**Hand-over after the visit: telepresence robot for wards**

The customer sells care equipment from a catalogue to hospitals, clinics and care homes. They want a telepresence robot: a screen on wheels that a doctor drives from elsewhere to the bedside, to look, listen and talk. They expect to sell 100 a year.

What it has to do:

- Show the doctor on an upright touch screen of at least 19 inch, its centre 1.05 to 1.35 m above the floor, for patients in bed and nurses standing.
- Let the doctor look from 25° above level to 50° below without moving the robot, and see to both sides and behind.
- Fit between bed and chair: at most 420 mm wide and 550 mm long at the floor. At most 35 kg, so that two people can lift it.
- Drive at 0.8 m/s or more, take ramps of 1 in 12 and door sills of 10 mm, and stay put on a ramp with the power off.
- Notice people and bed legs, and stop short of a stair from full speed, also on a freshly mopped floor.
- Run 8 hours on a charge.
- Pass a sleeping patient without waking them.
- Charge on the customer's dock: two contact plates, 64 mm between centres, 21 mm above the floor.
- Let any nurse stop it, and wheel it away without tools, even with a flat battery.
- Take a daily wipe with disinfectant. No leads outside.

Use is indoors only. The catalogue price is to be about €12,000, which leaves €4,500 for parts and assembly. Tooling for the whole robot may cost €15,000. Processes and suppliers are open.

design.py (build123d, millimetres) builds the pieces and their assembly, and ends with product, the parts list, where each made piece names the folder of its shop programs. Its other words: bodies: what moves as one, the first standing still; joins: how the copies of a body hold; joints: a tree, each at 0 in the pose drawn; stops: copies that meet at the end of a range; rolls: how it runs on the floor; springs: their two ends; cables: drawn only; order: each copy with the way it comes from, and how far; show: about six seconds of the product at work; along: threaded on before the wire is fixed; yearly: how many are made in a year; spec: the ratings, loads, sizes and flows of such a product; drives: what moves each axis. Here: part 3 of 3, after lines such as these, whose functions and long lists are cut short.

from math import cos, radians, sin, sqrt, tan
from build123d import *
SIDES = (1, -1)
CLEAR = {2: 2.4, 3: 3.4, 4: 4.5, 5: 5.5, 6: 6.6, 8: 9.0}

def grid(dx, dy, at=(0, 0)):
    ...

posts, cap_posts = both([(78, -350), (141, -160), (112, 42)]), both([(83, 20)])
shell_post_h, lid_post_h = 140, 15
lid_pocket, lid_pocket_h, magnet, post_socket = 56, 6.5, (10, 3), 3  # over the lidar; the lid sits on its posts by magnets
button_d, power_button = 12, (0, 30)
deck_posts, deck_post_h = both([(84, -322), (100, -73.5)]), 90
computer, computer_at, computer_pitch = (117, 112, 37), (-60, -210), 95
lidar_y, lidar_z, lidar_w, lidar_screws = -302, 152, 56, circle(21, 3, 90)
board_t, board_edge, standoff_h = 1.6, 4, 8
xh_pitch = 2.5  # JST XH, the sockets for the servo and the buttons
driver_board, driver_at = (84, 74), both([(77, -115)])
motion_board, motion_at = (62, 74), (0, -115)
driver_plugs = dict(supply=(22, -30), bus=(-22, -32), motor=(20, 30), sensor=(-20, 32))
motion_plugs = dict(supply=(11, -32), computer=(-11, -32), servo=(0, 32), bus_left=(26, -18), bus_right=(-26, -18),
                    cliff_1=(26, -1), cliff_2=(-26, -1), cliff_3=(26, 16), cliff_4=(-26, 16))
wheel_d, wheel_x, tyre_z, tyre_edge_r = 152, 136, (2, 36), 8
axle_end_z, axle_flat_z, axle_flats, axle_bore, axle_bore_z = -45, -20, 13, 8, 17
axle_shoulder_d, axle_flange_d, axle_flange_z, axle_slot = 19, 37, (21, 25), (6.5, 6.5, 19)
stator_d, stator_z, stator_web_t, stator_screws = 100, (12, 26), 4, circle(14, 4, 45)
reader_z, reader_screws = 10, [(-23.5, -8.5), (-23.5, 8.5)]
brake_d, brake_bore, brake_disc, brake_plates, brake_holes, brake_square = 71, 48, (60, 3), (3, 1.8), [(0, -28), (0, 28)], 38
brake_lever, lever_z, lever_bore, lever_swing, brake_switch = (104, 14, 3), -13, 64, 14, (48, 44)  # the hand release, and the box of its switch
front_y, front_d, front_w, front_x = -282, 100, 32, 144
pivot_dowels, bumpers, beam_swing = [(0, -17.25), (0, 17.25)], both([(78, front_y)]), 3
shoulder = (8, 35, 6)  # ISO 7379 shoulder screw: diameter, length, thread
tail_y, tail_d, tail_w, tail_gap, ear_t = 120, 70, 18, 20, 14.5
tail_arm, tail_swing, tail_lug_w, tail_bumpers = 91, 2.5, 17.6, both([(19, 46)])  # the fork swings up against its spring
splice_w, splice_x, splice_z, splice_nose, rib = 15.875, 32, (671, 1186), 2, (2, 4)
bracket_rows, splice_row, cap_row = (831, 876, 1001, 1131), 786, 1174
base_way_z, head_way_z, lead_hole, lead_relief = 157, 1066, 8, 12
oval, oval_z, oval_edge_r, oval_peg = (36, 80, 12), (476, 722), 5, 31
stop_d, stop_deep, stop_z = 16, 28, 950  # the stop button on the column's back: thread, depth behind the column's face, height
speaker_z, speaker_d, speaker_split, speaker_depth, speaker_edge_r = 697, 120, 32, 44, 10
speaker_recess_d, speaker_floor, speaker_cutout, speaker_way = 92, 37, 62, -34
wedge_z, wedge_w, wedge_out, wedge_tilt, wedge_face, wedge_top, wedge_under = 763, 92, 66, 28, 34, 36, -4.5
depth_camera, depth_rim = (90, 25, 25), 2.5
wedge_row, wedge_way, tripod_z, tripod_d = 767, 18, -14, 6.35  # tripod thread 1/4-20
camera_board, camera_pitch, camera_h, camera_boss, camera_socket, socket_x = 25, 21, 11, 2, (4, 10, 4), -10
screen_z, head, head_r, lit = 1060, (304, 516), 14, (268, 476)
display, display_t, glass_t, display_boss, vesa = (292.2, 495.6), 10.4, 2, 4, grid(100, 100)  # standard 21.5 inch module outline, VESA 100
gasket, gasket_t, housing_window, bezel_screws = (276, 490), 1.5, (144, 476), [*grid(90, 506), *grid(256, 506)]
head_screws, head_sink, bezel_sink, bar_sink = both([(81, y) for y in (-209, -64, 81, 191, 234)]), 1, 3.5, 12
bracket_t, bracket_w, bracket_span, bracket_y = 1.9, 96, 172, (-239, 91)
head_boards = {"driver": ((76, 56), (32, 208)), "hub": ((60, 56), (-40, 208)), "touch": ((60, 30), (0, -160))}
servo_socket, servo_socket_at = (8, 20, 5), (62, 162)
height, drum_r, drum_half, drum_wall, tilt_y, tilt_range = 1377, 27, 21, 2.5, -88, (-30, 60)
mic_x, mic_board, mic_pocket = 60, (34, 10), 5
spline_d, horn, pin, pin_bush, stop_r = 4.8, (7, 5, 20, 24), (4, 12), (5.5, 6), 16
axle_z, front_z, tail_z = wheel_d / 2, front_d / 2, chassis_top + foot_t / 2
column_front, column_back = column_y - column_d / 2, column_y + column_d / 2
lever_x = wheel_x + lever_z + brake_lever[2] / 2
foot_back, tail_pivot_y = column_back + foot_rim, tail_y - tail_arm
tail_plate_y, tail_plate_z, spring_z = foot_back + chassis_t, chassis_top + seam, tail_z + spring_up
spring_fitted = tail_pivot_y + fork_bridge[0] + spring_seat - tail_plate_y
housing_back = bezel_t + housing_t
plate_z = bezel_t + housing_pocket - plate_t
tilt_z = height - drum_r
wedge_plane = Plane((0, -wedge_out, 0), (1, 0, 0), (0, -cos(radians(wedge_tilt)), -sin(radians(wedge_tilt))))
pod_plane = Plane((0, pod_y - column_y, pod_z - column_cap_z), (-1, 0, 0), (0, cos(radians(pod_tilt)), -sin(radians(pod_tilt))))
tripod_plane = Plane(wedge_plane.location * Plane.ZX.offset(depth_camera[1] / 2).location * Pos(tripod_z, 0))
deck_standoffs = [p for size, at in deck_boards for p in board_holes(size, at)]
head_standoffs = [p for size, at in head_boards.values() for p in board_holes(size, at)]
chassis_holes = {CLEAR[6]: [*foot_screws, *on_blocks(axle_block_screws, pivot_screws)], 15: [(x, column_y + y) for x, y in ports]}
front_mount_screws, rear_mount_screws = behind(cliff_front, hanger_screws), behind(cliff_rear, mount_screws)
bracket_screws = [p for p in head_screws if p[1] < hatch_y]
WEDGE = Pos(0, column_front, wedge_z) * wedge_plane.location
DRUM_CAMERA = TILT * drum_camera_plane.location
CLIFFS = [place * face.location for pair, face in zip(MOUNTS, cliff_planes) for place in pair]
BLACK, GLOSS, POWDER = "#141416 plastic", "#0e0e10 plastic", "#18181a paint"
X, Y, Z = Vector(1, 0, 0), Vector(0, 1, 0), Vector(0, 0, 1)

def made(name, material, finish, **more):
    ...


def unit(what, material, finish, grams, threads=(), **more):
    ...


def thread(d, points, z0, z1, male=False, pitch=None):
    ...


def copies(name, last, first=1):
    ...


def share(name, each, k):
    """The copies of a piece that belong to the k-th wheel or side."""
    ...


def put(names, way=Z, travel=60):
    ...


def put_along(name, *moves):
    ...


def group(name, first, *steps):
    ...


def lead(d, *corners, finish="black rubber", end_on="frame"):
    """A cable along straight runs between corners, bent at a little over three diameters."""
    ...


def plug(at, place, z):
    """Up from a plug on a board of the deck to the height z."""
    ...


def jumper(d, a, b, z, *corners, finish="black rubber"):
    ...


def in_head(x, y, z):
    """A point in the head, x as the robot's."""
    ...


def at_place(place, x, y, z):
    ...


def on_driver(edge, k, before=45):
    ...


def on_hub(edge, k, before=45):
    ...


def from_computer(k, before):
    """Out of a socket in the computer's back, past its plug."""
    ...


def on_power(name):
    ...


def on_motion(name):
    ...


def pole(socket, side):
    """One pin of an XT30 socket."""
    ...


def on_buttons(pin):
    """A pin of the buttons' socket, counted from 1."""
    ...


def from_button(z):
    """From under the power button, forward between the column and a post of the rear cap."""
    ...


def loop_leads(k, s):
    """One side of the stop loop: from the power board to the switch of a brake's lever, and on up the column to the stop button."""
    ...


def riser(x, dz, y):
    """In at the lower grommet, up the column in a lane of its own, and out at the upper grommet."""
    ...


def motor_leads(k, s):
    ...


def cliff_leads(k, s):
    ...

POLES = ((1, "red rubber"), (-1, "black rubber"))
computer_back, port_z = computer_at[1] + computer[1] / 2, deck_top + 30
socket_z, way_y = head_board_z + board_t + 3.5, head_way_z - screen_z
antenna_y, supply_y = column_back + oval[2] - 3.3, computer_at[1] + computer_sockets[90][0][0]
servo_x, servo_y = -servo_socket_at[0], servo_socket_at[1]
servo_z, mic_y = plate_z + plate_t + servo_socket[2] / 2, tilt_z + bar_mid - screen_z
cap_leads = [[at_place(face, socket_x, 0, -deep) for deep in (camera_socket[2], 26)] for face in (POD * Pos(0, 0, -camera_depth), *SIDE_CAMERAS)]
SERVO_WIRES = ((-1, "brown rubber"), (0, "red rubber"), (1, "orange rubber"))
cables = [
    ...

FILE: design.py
    *[jumper(2.3, pole(on_power("drive_left"), -s), pole((driver_at[0], driver_plugs["supply"]), s), 157 + 1.5 * s, finish=colour) for s, colour in POLES],
    *[jumper(2.3, pole(on_power("drive_right"), s), pole((driver_at[1], driver_plugs["supply"]), s), 164 + 1.5 * s, (30, -146), finish=colour) for s, colour in POLES],
    jumper(3, on_power("motion"), on_motion("supply"), 150),
    jumper(2.5, on_motion("bus_left"), (driver_at[0], driver_plugs["bus"]), 146, finish="blue rubber"),
    jumper(2.5, on_motion("bus_right"), (driver_at[1], driver_plugs["bus"]), 146, (-70, -130), finish="blue rubber"),
    lead(3, *plug(*on_power("computer"), 160), (52, -204, 160), (52, supply_y, port_z), (computer_at[0] + computer[0] / 2, supply_y, port_z), finish="red rubber"),
    lead(2, *plug(*on_motion("computer"), 146), (2, -138, 146), (2, -120, 150), *reversed(from_computer(0, 34))),
    lead(3, (-lidar_w / 2, lidar_y, lidar_z + 8), (-50, lidar_y, lidar_z + 8), (-50, lidar_y + 18, port_z - 2), (-50, computer_back - computer[1], port_z - 2)),
    *motor_leads(0, 1), *motor_leads(1, -1), *cliff_leads(0, 1), *cliff_leads(1, -1),
    lead(2.5, *from_button(164), (96, -20, 164), (96, -110, 169), *reversed(plug(*on_buttons(1.5), 169))),  # power button
    *loop_leads(0, 1), *loop_leads(1, -1),
    lead(4.5, *from_computer(1, 40), (0, -88, base_way_z - 5), *riser(0, -5, -48), in_head(0, way_y + 5, socket_z), in_head(0, 85, socket_z), *on_driver(0, 0)),  # video
    lead(3.5, *plug(*on_power("display"), base_way_z), (6, -100, base_way_z), *riser(6, 0, -42), in_head(6, way_y, socket_z), in_head(6, 90, socket_z), *on_driver(0, 1), finish="red rubber"),
    lead(4, *from_computer(2, 46), (-6, -92, base_way_z), *riser(-6, 0, -42), in_head(-6, way_y, socket_z + 5), in_head(-6, 60, socket_z + 5), *on_hub(0, 0)),  # USB 3 to the hub
    lead(4, *from_computer(3, 54), (-30, -92, base_way_z + 5), (-1, -88, base_way_z + 1), (-1, -18, base_way_z + 1), (-1, -18, wedge_z + wedge_way + 5), at_place(WEDGE, 0, 0, -depth_camera[2] - 18), at_place(WEDGE, 0, 0, -depth_camera[2])),  # USB 3 to the depth camera
    *[lead(1.4, *[(a + 2 * k - 1, b, c) for a, b, c in from_computer(4, 20)], (-104 + 2 * k, -106, 166), (x, -88, base_way_z + 6), (x, -4 - 4 * k, base_way_z + 6), (0, -4 - 4 * k, z), (0, antenna_y, z), finish="grey rubber") for k, (x, z) in enumerate(zip((-4, -1.5), oval_z))],
    *[lead(1.1, *plug(motion_at, (motion_plugs["servo"][0] + xh_pitch * k, motion_plugs["servo"][1]), base_way_z + 5), (3 + k * 1.2, column_front - 5, base_way_z + 5), *riser(3 + k * 1.2, 5, -34),
           in_head(3 + k * 1.2, way_y - 5, 37), in_head(k * 1.2 - 12, way_y + 10, 37), in_head(k * 1.2 - 20, 95, 35), in_head(servo_x + 2 * k, 125, servo_z + 1), in_head(servo_x + 2 * k, servo_y - servo_socket[1] / 2, servo_z), finish=colour) for k, colour in SERVO_WIRES],
    # The leads of the top camera and the microphones lie in loops under the hatch, so that it can be held 80 away while they are plugged in
    *[lead(1.1, in_head(servo_x + 2 * k, servo_y + servo_socket[1] / 2, servo_z), in_head(servo_x + 2 * k, 176, servo_z), in_head(servo_x + 2 * k, 177, 35), in_head(-58 + 1.2 * k, 240, 35), in_head(-42 + 1.2 * k, 240, 35),
           in_head(-42 + 1.2 * k, 170, 35), in_head(x, 170, 35), in_head(x, 235, 35), (x, tilt_y + 10, tilt_z - 32), (x, tilt_y + 6, tilt_z - 14 - k * 1.2), (-7.4, tilt_y + 3, tilt_z - 12 - k * 1.2),
           finish=colour, end_on="camera") for k, colour in SERVO_WIRES for x in [1.1 * k - 12.9]],
    lead(2.4, *reversed(on_hub(1, 1, 14)), in_head(12, 250, 35), in_head(8, 185, 35), in_head(-9, 185, 35), in_head(-15.8, 232, 36), (-15.8, tilt_y + 10, tilt_z - 32), (-15.8, tilt_y + 6, tilt_z - 16),
         (socket_x - 0.4, tilt_y + 2, tilt_z), at_place(DRUM_CAMERA, socket_x, 0, -camera_socket[2]), end_on="camera"),
    *[lead(1.8, *reversed(on_hub(1, 2 + k, 10 + 4 * k)), *[in_head(*corner) for corner in loop], in_head(s * (mic_x + 8), 252, 25), in_head(s * (mic_x + 8), mic_y, 25), in_head(s * (mic_x + 8), mic_y, housing_back - mic_pocket + board_t))
      for k, s, loop in ((0, -1, [(22, 246, 35), (22, 200, 35), (-30, 200, 37), (-30, 246, 36), (-68, 244, 27)]), (1, 1, [(62, 250, 35), (50, 190, 35), (68, 190, 35), (68, 238, 35)]))],
    *[lead(2.8, *start, (start[1][0], start[1][1], head_way_z + 50), (x, -28, head_way_z + dz + 20), (x, -28, head_way_z + dz), in_head(x, way_y + dz, socket_z + 3), in_head(x + 14 + 3 * k, 60, socket_z + 3), *on_hub(0, k + 1))
      for k, (start, x, dz) in enumerate(zip(cap_leads, (-4.5, 4.5, 0), (5, 5, 0.5)))],
    *[lead(1.4, (s, column_front - speaker_floor + 7, speaker_z - 25), (s, column_front - speaker_floor + 7, speaker_z + speaker_way), (s, -28, speaker_z + speaker_way), (s - 3, -24, head_way_z - 6),
           in_head(s - 3, way_y - 6, socket_z - 3), in_head(s - 12, way_y, socket_z - 3), *[(x + s, y, z) for x, y, z in on_driver(0, 2)], finish=colour) for s, colour in POLES],  # speaker
    lead(2, *reversed(on_hub(1, 4, 8)), in_head(73, 244, socket_z), in_head(73, 120, socket_z), in_head(40, 100, 24), in_head(40, -120, 24), in_head(10, -130, socket_z - 2),
         in_head(10, head_boards["touch"][1][1] + head_boards["touch"][0][1] / 2 - 1, socket_z - 2)),
    lead(2.4, *reversed(on_driver(1, 0, 10)), *on_hub(1, 0, 10), finish="red rubber"),  # 12 V to the hub
    lead(1.6, *reversed(on_driver(0, 3)), in_head(-splice_x, bracket_rows[3] - screen_z, socket_z), (-splice_x, column_front - bracket_t - 2.7, bracket_rows[3]), finish="green rubber"),  # ground strap
    lead(1, *reversed(on_driver(0, 4, 12)), in_head(-12, 155, 22), in_head(-25, 35, 22), in_head(-25, 35, plate_z - display_boss), finish="white plastic"),  # flat cable to the panel
    lead(1, in_head(0, head_boards["touch"][1][1] - head_boards["touch"][0][1] / 2 + 1, socket_z - 2), in_head(0, -212, socket_z - 2), in_head(0, -212, plate_z - display_boss), finish="orange plastic"),  # flat cable to the touch glass
]


def wheel_steps(k, out):
    """One hub motor with its brake, built aside. Hub and axle are closed in a press that holds them in line against the magnets' pull."""
    inner, outer = ([f"Bearing inner ring-{n}", f"Bearing outer ring-{n}"] for n in (2 * k - 1, 2 * k))
    return [
        group(f"hub {k}", f"Wheel hub-{k}", put(outer, -out), put(f"Motor rotor-{k}", -out), put(f"Tyre-{k}", -out)),
        group(f"cover {k}", f"Hub cover-{k}", put(inner, out), put(f"Encoder ring-{k}", out), put(f"Shaft seal-{k}", -out)),
        group(f"wheel {k}", f"Axle-{k}", put(f"Motor stator-{k}", out), put(share("Stator screw, thread lock", 4, k), -out, 80), put(f"Encoder read head-{k}", -out, 80), put(share("Read head screw", 2, k), -out, 80),
              put(f"Wave washer-{k}", out), put(f"@hub {k}", out), put(f"@cover {k}", -out, 80), put(share("Hub screw, thread lock", 6, k), -out), put([f"Brake-{k}", f"Brake disc-{k}", f"Brake lever-{k}"], -out)),
        put(f"@wheel {k}", Z, 120), put(share("Brake screw, thread lock", 2, k), -out, 40), put(f"Axle cap-{k}"), put(share("Clamp screw", 4, k)),
    ]


def wheel_body(k):
    return [*[f"{name}-{k}" for name in ("Wheel hub", "Hub cover", "Motor rotor", "Tyre", "Encoder ring", "Shaft seal", "Brake disc")], *share("Bearing outer ring", 2, k), *share("Hub screw, thread lock", 6, k)]


def wheel_joins(k):
    return [[f"Motor rotor-{k}", f"Wheel hub-{k}", "glue"], [f"Tyre-{k}", f"Wheel hub-{k}", "glue"], [f"Encoder ring-{k}", f"Hub cover-{k}", "glue"], [f"Shaft seal-{k}", f"Hub cover-{k}", "press"],
            [f"Bearing outer ring-{2 * k - 1}", f"Hub cover-{k}", "press"], [f"Bearing outer ring-{2 * k}", f"Wheel hub-{k}", "press"]]


def hinge(name, on_body, at, axis=X, **more):
    return {"name": name, "type": "hinge", "on": on_body, "moves": name, "at": list(at), "axis": list(axis), **more}


MOTOR = "frameless outer-rotor brushless motor 100 x 14, 24 V 150 W, 0.8 Nm/A, 2 Nm rated, 6 Nm peak, with Hall sensors"
ENCODER, OMNI = "magnetic ring encoder, 4096 counts, 3.3 V", "omni wheel 100 x 32 with ball bearings, 40 kg"
SERVO, DISPLAY = "micro servo 5 V, metal gears, 0.22 Nm, with potentiometer", "21.5 inch LCD 1920 x 1080 with bonded ten-point touch glass, 12 V 14 W"
top_speed = 890  # mm a second
BRAKE = "slim spring-applied brake 71 x 18 for a square hub, 2.5 N m, released by 24 V 7 W or by its hand lever with detents, with a normally closed lever switch 36 V 2 A"
BUSH = "flanged bronze bush 8 x 10 x 9"
DEPTH = "stereo depth camera 90 x 25 x 25 with infrared pattern projector, 87 x 58 degrees, USB 3, 5 V 2 W"
LEVERS = ((1, 1, "left brake lever"), (2, -1, "right brake lever"))
SCREWS = {
    "ISO7380 M6x16": ("Chassis screw",), "ISO4762 M6x25": ("Clamp screw",), "ISO4762 M8x30": ("Column screw",), "ISO4762 M8x40": ("Wheel screw, thread lock",), "ISO4762 M4x8": ("Stator screw, thread lock",),
    "ISO4762 M4x30": ("Brake screw, thread lock",), "ISO4762 M3x10": ("Hub screw, thread lock", "Bezel screw"), "ISO7380 M3x6": ("Board screw", "Computer screw", "Lidar screw", "Head board screw", "Stud screw"),
    "ISO7380 M3x8": ("Sensor mount screw",), "ISO7380 M4x8": ("Contacts screw", "Deck screw", "Lidar bracket screw", "Display screw", "Strap screw"), "ISO7380 M4x12": ("Rear cap screw",),
    "ISO7380 M4x25": ("Head screw",), "ISO7380 M5x16": ("Splice screw", "Module screw", "Bracket screw", "Tail plate screw, thread lock"), "ISO4762 M6x8": ("Spring pilot screw, thread lock",),
    "ISO7045 M2x6": ("Read head screw",), "ISO7045 M2x8": ("Horn screw",),
    "TAPPING 2.2x6.5": ("Camera screw", "Microphone screw"), "TAPPING 2.2x9.5": ("Drum screw", "Servo screw"),
    "TAPPING 2.9x9.5": ("Speaker screw", "Cliff sensor screw", "Carrier screw", "Front mount screw"), "TAPPING 2.9x13": ("Baffle screw", "Camera bar screw"),
}

product = {
    "name": "Hospital telepresence robot",
    "yearly": 100,
    "pieces": {
        **made("Chassis", "mild steel S235", POWDER), **made("Column foot", "aluminium 6061-T6", POWDER), **made("Axle block", "aluminium 6061-T6", "aluminium"),
        **made("Axle cap", "aluminium 6061-T6", "aluminium"), **made("Pivot block", "aluminium 6061-T6", POWDER), **made("Front beam", "mild steel S235", "blackened steel"),
        **made("Tail fork", "aluminium 6061-T6", POWDER), **made("Tail plate", "mild steel S235", "zinc steel"), **made("Tail spring", "spring steel", "blackened steel"),
        **made("Axle", "steel C45", "blackened steel"), **made("Wheel hub", "aluminium 6061-T6", POWDER), **made("Hub cover", "aluminium 6061-T6", POWDER),
        **made("Battery tray", "steel DC01", "zinc steel"), **made("Battery strap", "steel DC01", "zinc steel"), **made("Battery pad", "foam", "dark grey foam"),
        **made("Deck", "steel DC01", "zinc steel"), **made("Lidar bracket", "steel DC01", "zinc steel"),
        **made("Motor driver board", "FR4", "green plastic"), **made("Motion board", "FR4", "green plastic"), **made("Power board", "FR4", "green plastic"),
        **made("Base shell", "ABS", GLOSS), **made("Base lid", "ABS", GLOSS), **made("Rear cap", "PETG", GLOSS),
        **made("Lower column", "aluminium 6063-T6", POWDER), **made("Upper column", "aluminium 6063-T6", POWDER), **made("Splice bar", "aluminium 6061-T6", "aluminium"),
        **made("Column cap", "PETG", GLOSS), **made("Rear window", "acrylic", "clear"), **made("Antenna cover", "PETG", BLACK),
        **made("Speaker shell", "PETG", BLACK), **made("Speaker baffle", "PETG", BLACK), **made("Speaker grille", "steel DC01", POWDER),
        **made("Sensor housing", "PETG", BLACK), **made("Side window", "acrylic", "clear"), **made("Camera carrier", "PETG", BLACK),
        **made("Front sensor mount", "PETG", BLACK), **made("Rear sensor mount", "PETG", BLACK),
        **made("Screen bracket", "aluminium 5052-H32", POWDER), **made("Spine cover", "ABS", BLACK), **made("Spine hatch", "ABS", BLACK), **made("Display plate", "aluminium 5052-H32", "aluminium"),
        **made("Bezel", "ABS", BLACK), **made("Rear housing", "ABS", BLACK), **made("Display gasket", "foam", "black foam"),
        **made("Left camera bar", "resin", BLACK), **made("Right camera bar", "resin", BLACK), **made("Camera drum", "resin", BLACK), **made("Drum lid", "resin", BLACK),
        **{name: {"bought": size, "finish": "blackened steel"} for size, names in SCREWS.items() for name in names},

        "Bearing inner ring": {"bought": "BEARING 6002"}, "Bearing outer ring": {"bought": "BEARING 6002"}, **{name: {"bought": "FOOT 10x3"} for name in ("Beam bumper", "Tail bumper")}, "Tilt pin": {"bought": "ISO2338 4x12"},
        "Deck standoff": {"bought": "STANDOFF M3x8"}, "Plate standoff": {"bought": "STANDOFF M3x6"}, **{name: {"bought": "CLINCH M4"} for name in ("Deck nut", "Plate nut")},
        "Lid magnet": {"bought": "MAGNET 10x3"}, "Bezel insert": {"bought": "INSERT M3x4"}, "Dowel": {"bought": "ISO2338 5x12"}, "Hanging stud": {"bought": "STANDOFF M3x8"}, "Stud washer": {"bought": "ISO7089 M3"},
        "Brake": unit(BRAKE, "steel", "blackened steel", 340, thread(4, brake_holes, axle_flat_z, axle_flat_z + 7)), "Brake disc": unit(BRAKE, "phenolic laminate", "dark grey plastic", 8),
        "Brake lever": unit(BRAKE, "steel", "blackened steel", 40),
        "Depth camera": unit(DEPTH, "aluminium", "#5a5c60 paint", 68, [{"male": False, "d": tripod_d, "pitch": 1.27, "from": [0, depth_camera[1] / 2, tripod_z], "to": [0, depth_camera[1] / 2 - 8, tripod_z]}]),
        "Depth camera glass": unit(DEPTH, "glass", GLOSS, 4),
        "Tripod screw": unit("button head socket screw 1/4-20 x 3/8", "steel", "blackened steel", 4, thread(tripod_d, [(0, 0)], 0, -9.5, True, 1.27)),
        "Servo socket": unit("keyed three-pin in-line socket with an adhesive foot", "PA6", BLACK, 1),
        "Motor stator": unit(MOTOR, "electrical steel", "copper", 780, [*thread(4, stator_screws, axle_flange_z[1], axle_flange_z[1] + stator_web_t), *thread(2, reader_screws, reader_z, reader_z + 6)]),
        "Motor rotor": unit(MOTOR, "steel", "steel", 220),
        "Encoder ring": unit(ENCODER, "ferrite", "dark grey plastic", 7), "Encoder read head": unit(ENCODER, "FR4", "green plastic", 2),
        "Tyre": unit("solid non-marking tyre 152 x 34, bore 126", "rubber", "black rubber", 210),
        "Shaft seal": unit("radial lip seal 15 x 26 x 4", "rubber NBR", "black rubber", 2),
        "Wave washer": unit("wave spring washer for a 15 shaft, free height 1.6", "spring steel", "steel", 0.5, flexible=True),  # drawn flat at its fitted height
        **{name: unit(BUSH, "phosphor bronze", "bronze", 3) for name in ("Beam bush", "Tail bush")},
        "Shoulder screw, thread lock": unit("shoulder screw ISO 7379 8 x 35, M6", "steel", "blackened steel", 21, thread(6, [(0, 0)], -shoulder[1], -shoulder[1] - 11, True)),
        "Omni wheel": unit(OMNI, "PA6", BLACK, 240), "Omni wheel bearing": unit(OMNI, "steel", "steel", 40),  # the rollers turn, but are drawn in one with the wheel
        "Anti-tip wheel": unit("nylon wheel 70 x 18, plain bore 8", "PA6", BLACK, 75),
        "Cliff sensor": unit("time-of-flight cliff sensor 5 V, range 1.2 m, 100 Hz, pulse output 3.3 V", "ABS", BLACK, 4),
        "Charge contacts": unit("sprung charging contact block, 2 poles, 30 V 10 A", "PBT-GF30", BLACK, 60),
        "Battery": unit("LiFePO4 battery 25.6 V 15 Ah with protection board and thermistor", "ABS", "#2456a6 plastic", 3400),
        "Computer": unit("fanless computer 12 V 18 W with Wi-Fi", "aluminium", "dark grey paint", 620, thread(3, grid(computer_pitch, computer_pitch), 0, 6)),
        "Lidar": unit("360 degree lidar scanner 12 m, 5 V 1.5 W", "PC", GLOSS, 110, thread(3, lidar_screws, 0, 6)),
        "Shell post": unit("hex spacer M4 x 140, male-female", "aluminium", POWDER, 21, [*thread(4, [(0, 0)], 0, 10), *thread(4, [(0, 0)], shell_post_h, shell_post_h + 6, True)]),
        "Deck post": unit("hex spacer M4 x 90, male-female", "steel", "blackened steel", 37, [*thread(4, [(0, 0)], 0, 10), *thread(4, [(0, 0)], deck_post_h, deck_post_h + 6, True)]),
        "Lid post": unit("hex spacer M4 x 18, male-female", "steel", "blackened steel", 8, [*thread(4, [(0, 0)], 0, 6), *thread(4, [(0, 0)], lid_post_h + post_socket, lid_post_h + post_socket + 10, True)]),
        "Power button": unit("momentary push button switch 12 mm, flush, 36 V 2 A", "stainless steel", "steel", 9, thread(button_d, [(0, 0)], 0, -12, True, 0.75)),
        "Stop button": unit("latching stop button switch with 40 mm mushroom head for a 16 mm hole, normally closed, 36 V 2 A", "PA6", "#c01818 plastic", 30, thread(stop_d, [(0, 0)], 0, -14, True, 1)),
        "Stop button nut": unit("panel nut M16 x 1", "brass", "nickel", 3, thread(stop_d, [(0, 0)], 0, 3, False, 1)),
        "Button nut": unit("panel nut M12 x 0.75", "brass", "nickel", 1, thread(button_d, [(0, 0)], 0, 2.5, False, 0.75)),
        "Deck grommet": unit("rubber grommet for a 25 hole in 2 mm", "rubber", "black rubber", 2), "Column grommet": unit("rubber grommet for a 25 hole in 2.5 mm", "rubber", "black rubber", 2),
        "Lead grommet": unit("rubber grommet for an 8 hole in 2.5 mm", "rubber", "black rubber", 0.3),
        "Antenna": unit("adhesive Wi-Fi antenna 2.4 and 5 GHz", "FR4", "dark grey plastic", 1),
        "Speaker": unit("full-range speaker 76 mm, 4 ohm 15 W", "steel", "dark grey paint", 190),
        "Camera": unit("8 MP USB 3 board camera with M12 lens and MJPEG, 5 V 0.8 W", "FR4", GLOSS, 8),
        "Touch glass": unit(DISPLAY, "glass", "#8cc0ee plastic", 680),
        "Display panel": unit(DISPLAY, "steel", "zinc steel", 1750, thread(4, vesa, display_t - glass_t + display_boss, display_t - glass_t + display_boss - 7)),
        "Display driver": unit("display driver module 12 V 2 W with audio amplifier", "FR4", "green plastic", 55), "USB hub": unit("seven-port USB 3 hub module, 10 Gbit/s, self-powered from 12 V", "FR4", "green plastic", 28),
        "Touch controller": unit("USB touch controller module 5 V", "FR4", "green plastic", 9), "Microphone board": unit("USB module with two MEMS microphones, 5 V", "FR4", "green plastic", 2),
        "Tilt servo": unit(SERVO, "ABS", "dark grey plastic", 13), "Servo horn": unit("two-arm servo horn, 21-tooth spline", "PA6", "white plastic", 0.5),
        "Servo shaft": unit(SERVO, "brass", "brass", 1, [{"male": False, "d": 2, "pitch": 0.4, "from": [horn[3] - 1, 0, 0], "to": [horn[3] - 6, 0, 0]}]),
        "Tilt bush": unit("oiled bronze bush 4 x 5.5 x 6", "sintered bronze", "bronze", 0.5),
    },
    "bodies": {
        "frame": ["Chassis-1"], "left wheel": wheel_body(1), "right wheel": wheel_body(2),
        "beam": ["Front beam-1", *copies("Beam bush", 2), *copies("Omni wheel bearing", 2), *copies("Wheel screw, thread lock", 2)],
        "left omni wheel": ["Omni wheel-1"], "right omni wheel": ["Omni wheel-2"], "anti-tip wheel": ["Anti-tip wheel-1"],
        "tail fork": ["Tail fork-1", *copies("Shoulder screw, thread lock", 3, 2)], "left brake lever": ["Brake lever-1"], "right brake lever": ["Brake lever-2"],
        "camera": ["Camera drum-1", "Drum lid-1", "Camera-1", "Tilt servo-1", "Tilt pin-1", *copies("Camera screw", 2), *copies("Drum screw", 2), *copies("Servo screw", 2)],
    },
    # Of the pressed pieces, nuts and standoffs are clinched, inserts are knurled and melted in, and the horn is screwed onto a spline
    # Of the glued pieces, bumpers, pad, gasket, windows, grille, servo socket, antennas and their covers, and the long sides of the rear housing stick by adhesive tape and can be peeled off
    "joins": [
        *wheel_joins(1), *wheel_joins(2),
        *[[name, host, how] for how, pairs in (
            ("press", (("Beam bush", 2, "Front beam-1"), ("Tail bush", 2, "Column foot-1"), ("Deck standoff", len(deck_standoffs), "Deck-1"), ("Deck nut", 2, "Deck-1"), ("Hanging stud", 2, "Display plate-1"), ("Bezel insert", len(bezel_screws), "Bezel-1"),
                       ("Plate nut", len(head_screws), "Display plate-1"), ("Plate standoff", len(head_standoffs), "Display plate-1"), ("Servo horn", 1, "Servo shaft-1"))),
            ("glue", (("Beam bumper", 2, "Chassis-1"), ("Tail bumper", 2, "Chassis-1"), ("Battery pad", 1, "Battery tray-1"), ("Rear window", 1, "Column cap-1"), ("Side window", 2, "Column cap-1"), ("Lid magnet", len(posts), "Base lid-1"), ("Speaker grille", 1, "Speaker baffle-1"),
                      ("Antenna cover", 2, "Lower column-1"), ("Display gasket", 1, "Bezel-1"), ("Rear housing", 1, "Bezel-1"), ("Servo socket", 1, "Display plate-1"), ("Tilt pin", 1, "Camera drum-1"), ("Tilt bush", 1, "Right camera bar-1")))) for piece, count, host in pairs for name in copies(piece, count)],
        *[[f"Antenna-{k}", f"Antenna cover-{k}", "glue"] for k in (1, 2)],
        *[[f"Dowel-{k + 1}", host, "press"] for k, host in enumerate(["Column foot-1"] * 2 + copies("Axle block", 2) * 2 + ["Pivot block-1"] * 2)],
        *[[f"Lid magnet-{k + 1}", f"Lid post-{k + 1}", "magnet"] for k in range(len(posts))],
    ],
    "joints": [
        hinge("left wheel", "frame", (wheel_x, 0, axle_z)), hinge("right wheel", "frame", (-wheel_x, 0, axle_z)),
        hinge("beam", "frame", (0, front_y, front_z), Y, range=[-beam_swing, beam_swing], holds_by="load"),  # the floor under its two wheels sets it
        hinge("left omni wheel", "beam", (front_x, front_y, front_z)), hinge("right omni wheel", "beam", (-front_x, front_y, front_z)),
        hinge("tail fork", "frame", (0, tail_pivot_y, tail_z), range=[0, tail_swing]), hinge("anti-tip wheel", "tail fork", (0, tail_y, tail_z)),
        *[hinge(name, "frame", (s * lever_x, 0, axle_z), range=[-lever_swing, lever_swing], holds_by=[f"Brake-{k}", f"Brake lever-{k}"]) for k, s, name in LEVERS],
        hinge("camera", "frame", (0, tilt_y, tilt_z), range=list(tilt_range)),
    ],
    "stops": [
        *[{"joint": "beam", "at": s * beam_swing, "between": ["Front beam-1", f"Beam bumper-{k}"]} for k, s in zip((1, 2), SIDES)],
        {"joint": "tail fork", "at": 0, "between": ["Tail fork-1", "Tail bumper-1"]}, {"joint": "tail fork", "at": tail_swing, "between": ["Tail fork-1", "Tail plate-1"]},
        *[{"joint": name, "at": s * lever_swing, "between": [f"Brake lever-{k}", f"Brake-{k}"]} for k, _, name in LEVERS for s in SIDES],
    ],
    "springs": [{"copy": "Tail spring-1", "from": ["frame", [0, tail_plate_y, spring_z]], "to": ["tail fork", [0, tail_plate_y + spring_fitted, spring_z]]}],
    "drives": [
        *[{"joint": name, "by": [f"Motor stator-{k}", f"Motor rotor-{k}"], "rated": 2, "peak": 6, "speed": round(top_speed / radians(axle_z)), "brake": True} for k, name in ((1, "left wheel"), (2, "right wheel"))],
        {"joint": "camera", "by": ["Servo shaft-1", "Tilt servo-1"], "rated": 0.07, "peak": 0.2, "speed": 60, "brake": False},  # the shaft stands still and the case turns with the drum; speeds are the controller's limits
    ],
    "rolls": {"along": [0, -1, 0], "wheels": [["left wheel", "Tyre-1"], ["right wheel", "Tyre-2"], ["left omni wheel", "Omni wheel-1"], ["right omni wheel", "Omni wheel-2"]]},
    "cables": cables,
    # Chassis, clamp, column and strap screws and the deck's posts take medium thread lock; the clamp screws are tightened to 5 Nm.
    # Service, with the robot upright: the lid lifts off its magnets, which frees the brakes' levers, and with the six lid posts out the shell lifts off forward, which frees fuse, boards and plugs.
    # With one middle shell post and the four strap screws out too, the battery slides out sideways. Four screws open the spine's hatch; unplugged there, the screen lifts off its slots.
    "order": [
        {"put": ["Chassis-1"]},
        put([*copies("Beam bumper", 2), *copies("Tail bumper", 2)]),
        group("tail fork", "Tail fork-1", put("Anti-tip wheel-1", -Z), put("Shoulder screw, thread lock-2", X)),
        group("column foot", "Column foot-1", put(copies("Dowel", 2), -Z), put("Tail bush-1", X), put("Tail bush-2", -X), put("Tail plate-1"),
              put([*copies("Tail plate screw, thread lock", 2), "Spring pilot screw, thread lock-1"], Y), put("Tail spring-1", Y), put("@tail fork", Y), put("Shoulder screw, thread lock-3", X)),
        put("@column foot"),  # the fork hangs slack until the bumpers lift it, as the foot is screwed down
        *[step for name, pins in (("Axle block-1", (3, 5)), ("Axle block-2", (4, 6)), ("Pivot block-1", (7, 8)))
          for step in (group(name.lower(), name, put([f"Dowel-{k}" for k in pins], -Z)), put(f"@{name.lower()}"))],
        put(copies("Chassis screw", len(chassis_holes[CLEAR[6]])), -Z),
        group("beam", "Front beam-1", put("Beam bush-1", Y), put("Beam bush-2", -Y), *[step for k, s in zip((1, 2), SIDES) for step in (put([f"Omni wheel-{k}", f"Omni wheel bearing-{k}"], X * s), put(f"Wheel screw, thread lock-{k}", X * s))]),
        put("@beam", Z, 100), put("Shoulder screw, thread lock-1", -Y), put("Charge contacts-1"), put(copies("Contacts screw", 2)),
        *wheel_steps(1, X), *wheel_steps(2, -X),
        *[group(f"cliff {k}", mount, put(f"Cliff sensor-{k}", way), put(share("Cliff sensor screw", 2, k), way))
          for k, mount in enumerate([*copies("Front sensor mount", 2), *copies("Rear sensor mount", 2)], 1) for way in [-Plane(CLIFFS[k - 1]).z_dir]],
        put("@cliff 3", Z, 120), put("@cliff 4", Z, 120), put(copies("Sensor mount screw", len(rear_mount_screws)), Z, 120),
        put("Battery tray-1"), put("Battery pad-1"), put("Battery-1", Z, 100), put("Battery strap-1", Z, 100), put(copies("Strap screw", 4), Z, 100),
        put([*copies("Deck post", len(deck_posts)), *copies("Shell post", len(posts) + len(cap_posts))], Z, 160),
        group("lidar", "Lidar bracket-1", put("Lidar-1"), put(copies("Lidar screw", 3), -Z)),
        group("deck", "Deck-1", put([*copies("Deck standoff", len(deck_standoffs)), *copies("Deck nut", 2)], -Z), put(copies("Deck grommet", 2)), put("Computer-1"), put(copies("Computer screw", 4), -Z),
              put("@cliff 1", -Z), put("@cliff 2", -Z), put(copies("Front mount screw", len(front_mount_screws))),
              put([*copies("Motor driver board", 2), "Motion board-1", "Power board-1"]), put(copies("Board screw", len(deck_standoffs))), put("@lidar"), put(copies("Lidar bracket screw", 2))),
        put("@deck", Z, 140), put(copies("Deck screw", 4)),
        group("lower column", "Lower column-1", put([*copies("Column grommet", 2), "Lead grommet-3"], -Y), put(copies("Lead grommet", 2), Y)), put("@lower column", Z, 170), put(copies("Column screw", 4), -Z),
        put(copies("Splice bar", 2), Z, 200), put(copies("Splice screw", 2), -Y),
        group("upper column", "Upper column-1", put("Column grommet-3", -Y), put("Stop button-1", Y), put_along("Stop button nut-1", -Y * 30, -Z * 140)), put("@upper column", Z, 350),
        group("side cameras", "Camera carrier-1", *[step for k, s in zip((3, 4), SIDES) for step in (put(f"Camera-{k}", X * s), put(share("Camera screw", 2, k), X * s))]),
        group("cap", "Column cap-1", put("Camera-2", pod_plane.z_dir), put(share("Camera screw", 2, 2), pod_plane.z_dir), put("Rear window-1", pod_plane.z_dir),
              put("Side window-1", X), put("Side window-2", -X), put("@side cameras", -Z), put(copies("Carrier screw", 2), -Z)),
        put("@cap"), put(copies("Splice screw", 4, 3), -Y),
        *[step for k in (1, 2) for step in (group(f"antenna {k}", f"Antenna cover-{k}", put(f"Antenna-{k}", -Y)), put(f"@antenna {k}", Y))],
        put("Speaker shell-1", -Y), put(copies("Module screw", 2), -Y),
        put("Speaker baffle-1", -Y), put(copies("Baffle screw", 4), -Y), put("Speaker-1", -Y), put(copies("Speaker screw", 4), -Y), put("Speaker grille-1", -Y),
        put("Sensor housing-1", -Y, 90), put(copies("Module screw", 4, 3), -Y, 90), put(["Depth camera-1", "Depth camera glass-1"], wedge_plane.z_dir), put("Tripod screw-1", tripod_plane.z_dir),
        put("Spine cover-1", -Y), put("Screen bracket-1", -Y), put(copies("Bracket screw", 2 * len(bracket_rows)), -Y),
        group("plate", "Display plate-1", put([*copies("Plate nut", len(head_screws)), *copies("Plate standoff", len(head_standoffs)), *copies("Hanging stud", 2)], -Y),
              put(["Display driver-1", "USB hub-1", "Touch controller-1", "Servo socket-1", *copies("Stud washer", 2)], Y), put([*copies("Head board screw", len(head_standoffs)), *copies("Stud screw", 2)], Y)),
        group("screen", "Bezel-1", put([*copies("Bezel insert", len(bezel_screws)), "Display gasket-1"], Y), put(["Touch glass-1", "Display panel-1"], Y), put("@plate", Y), put(copies("Display screw", 4), Y),
              put("Rear housing-1", Y), put(copies("Bezel screw", len(bezel_screws)), Y)),
        put_along("@screen", Z * 20, -Y * 80), put(copies("Head screw", len(bracket_screws)), Y, 100),
        group("drum lid", "Drum lid-1", put(["Tilt servo-1", "Servo shaft-1"], -X), put(copies("Servo screw", 2), -X), put("Camera-1", -Y), put(copies("Camera screw", 2), -Y), put("Servo horn-1", X)),
        group("left bar", "Left camera bar-1", put("Microphone board-1", Y), put("Microphone screw-1", Y)),
        group("right bar", "Right camera bar-1", put("Tilt bush-1", X), put("Microphone board-2", Y), put("Microphone screw-2", Y)),
        group("top camera", "Camera drum-1", put("Tilt pin-1", -X), put("@drum lid", X), put(copies("Drum screw", 2), X), put("@left bar", X), put("Horn screw-1", X), put("@right bar", -X)),
        group("hatch", "Spine hatch-1", put("@top camera"), put(copies("Camera bar screw", 4), Y)),
        put("@hatch", Y, 150), put(copies("Head screw", len(head_screws), len(bracket_screws) + 1), Y, 100),  # once all leads of the head are plugged in
        group("rear cap", "Rear cap-1", put("Power button-1"), put("Button nut-1", -Z)),
        put_along("@rear cap", Z * 140, Y * 100), put(copies("Rear cap screw", 2)),
        put_along("Base shell-1", Z * 170, -Y * 480), put(copies("Lid post", len(posts))),
        group("lid", "Base lid-1", put(copies("Lid magnet", len(posts)), -Z)), put_along("@lid", Z * 20, -Y * 480),
    ],
    "show": [
        {"move": {"roll": 600}, "seconds": 2}, {"move": {"camera": 55}, "seconds": 1}, {"move": {"camera": -25}, "seconds": 1},
        {"move": {"camera": 0}, "seconds": 0.5}, {"move": {"roll": 0}, "seconds": 2},
    ],
    "spec": {"size": [362, 542, height], "grams": 30000, "volts": 25.6, "watts": 45, "run_hours": 8, "use": "indoor"},
}
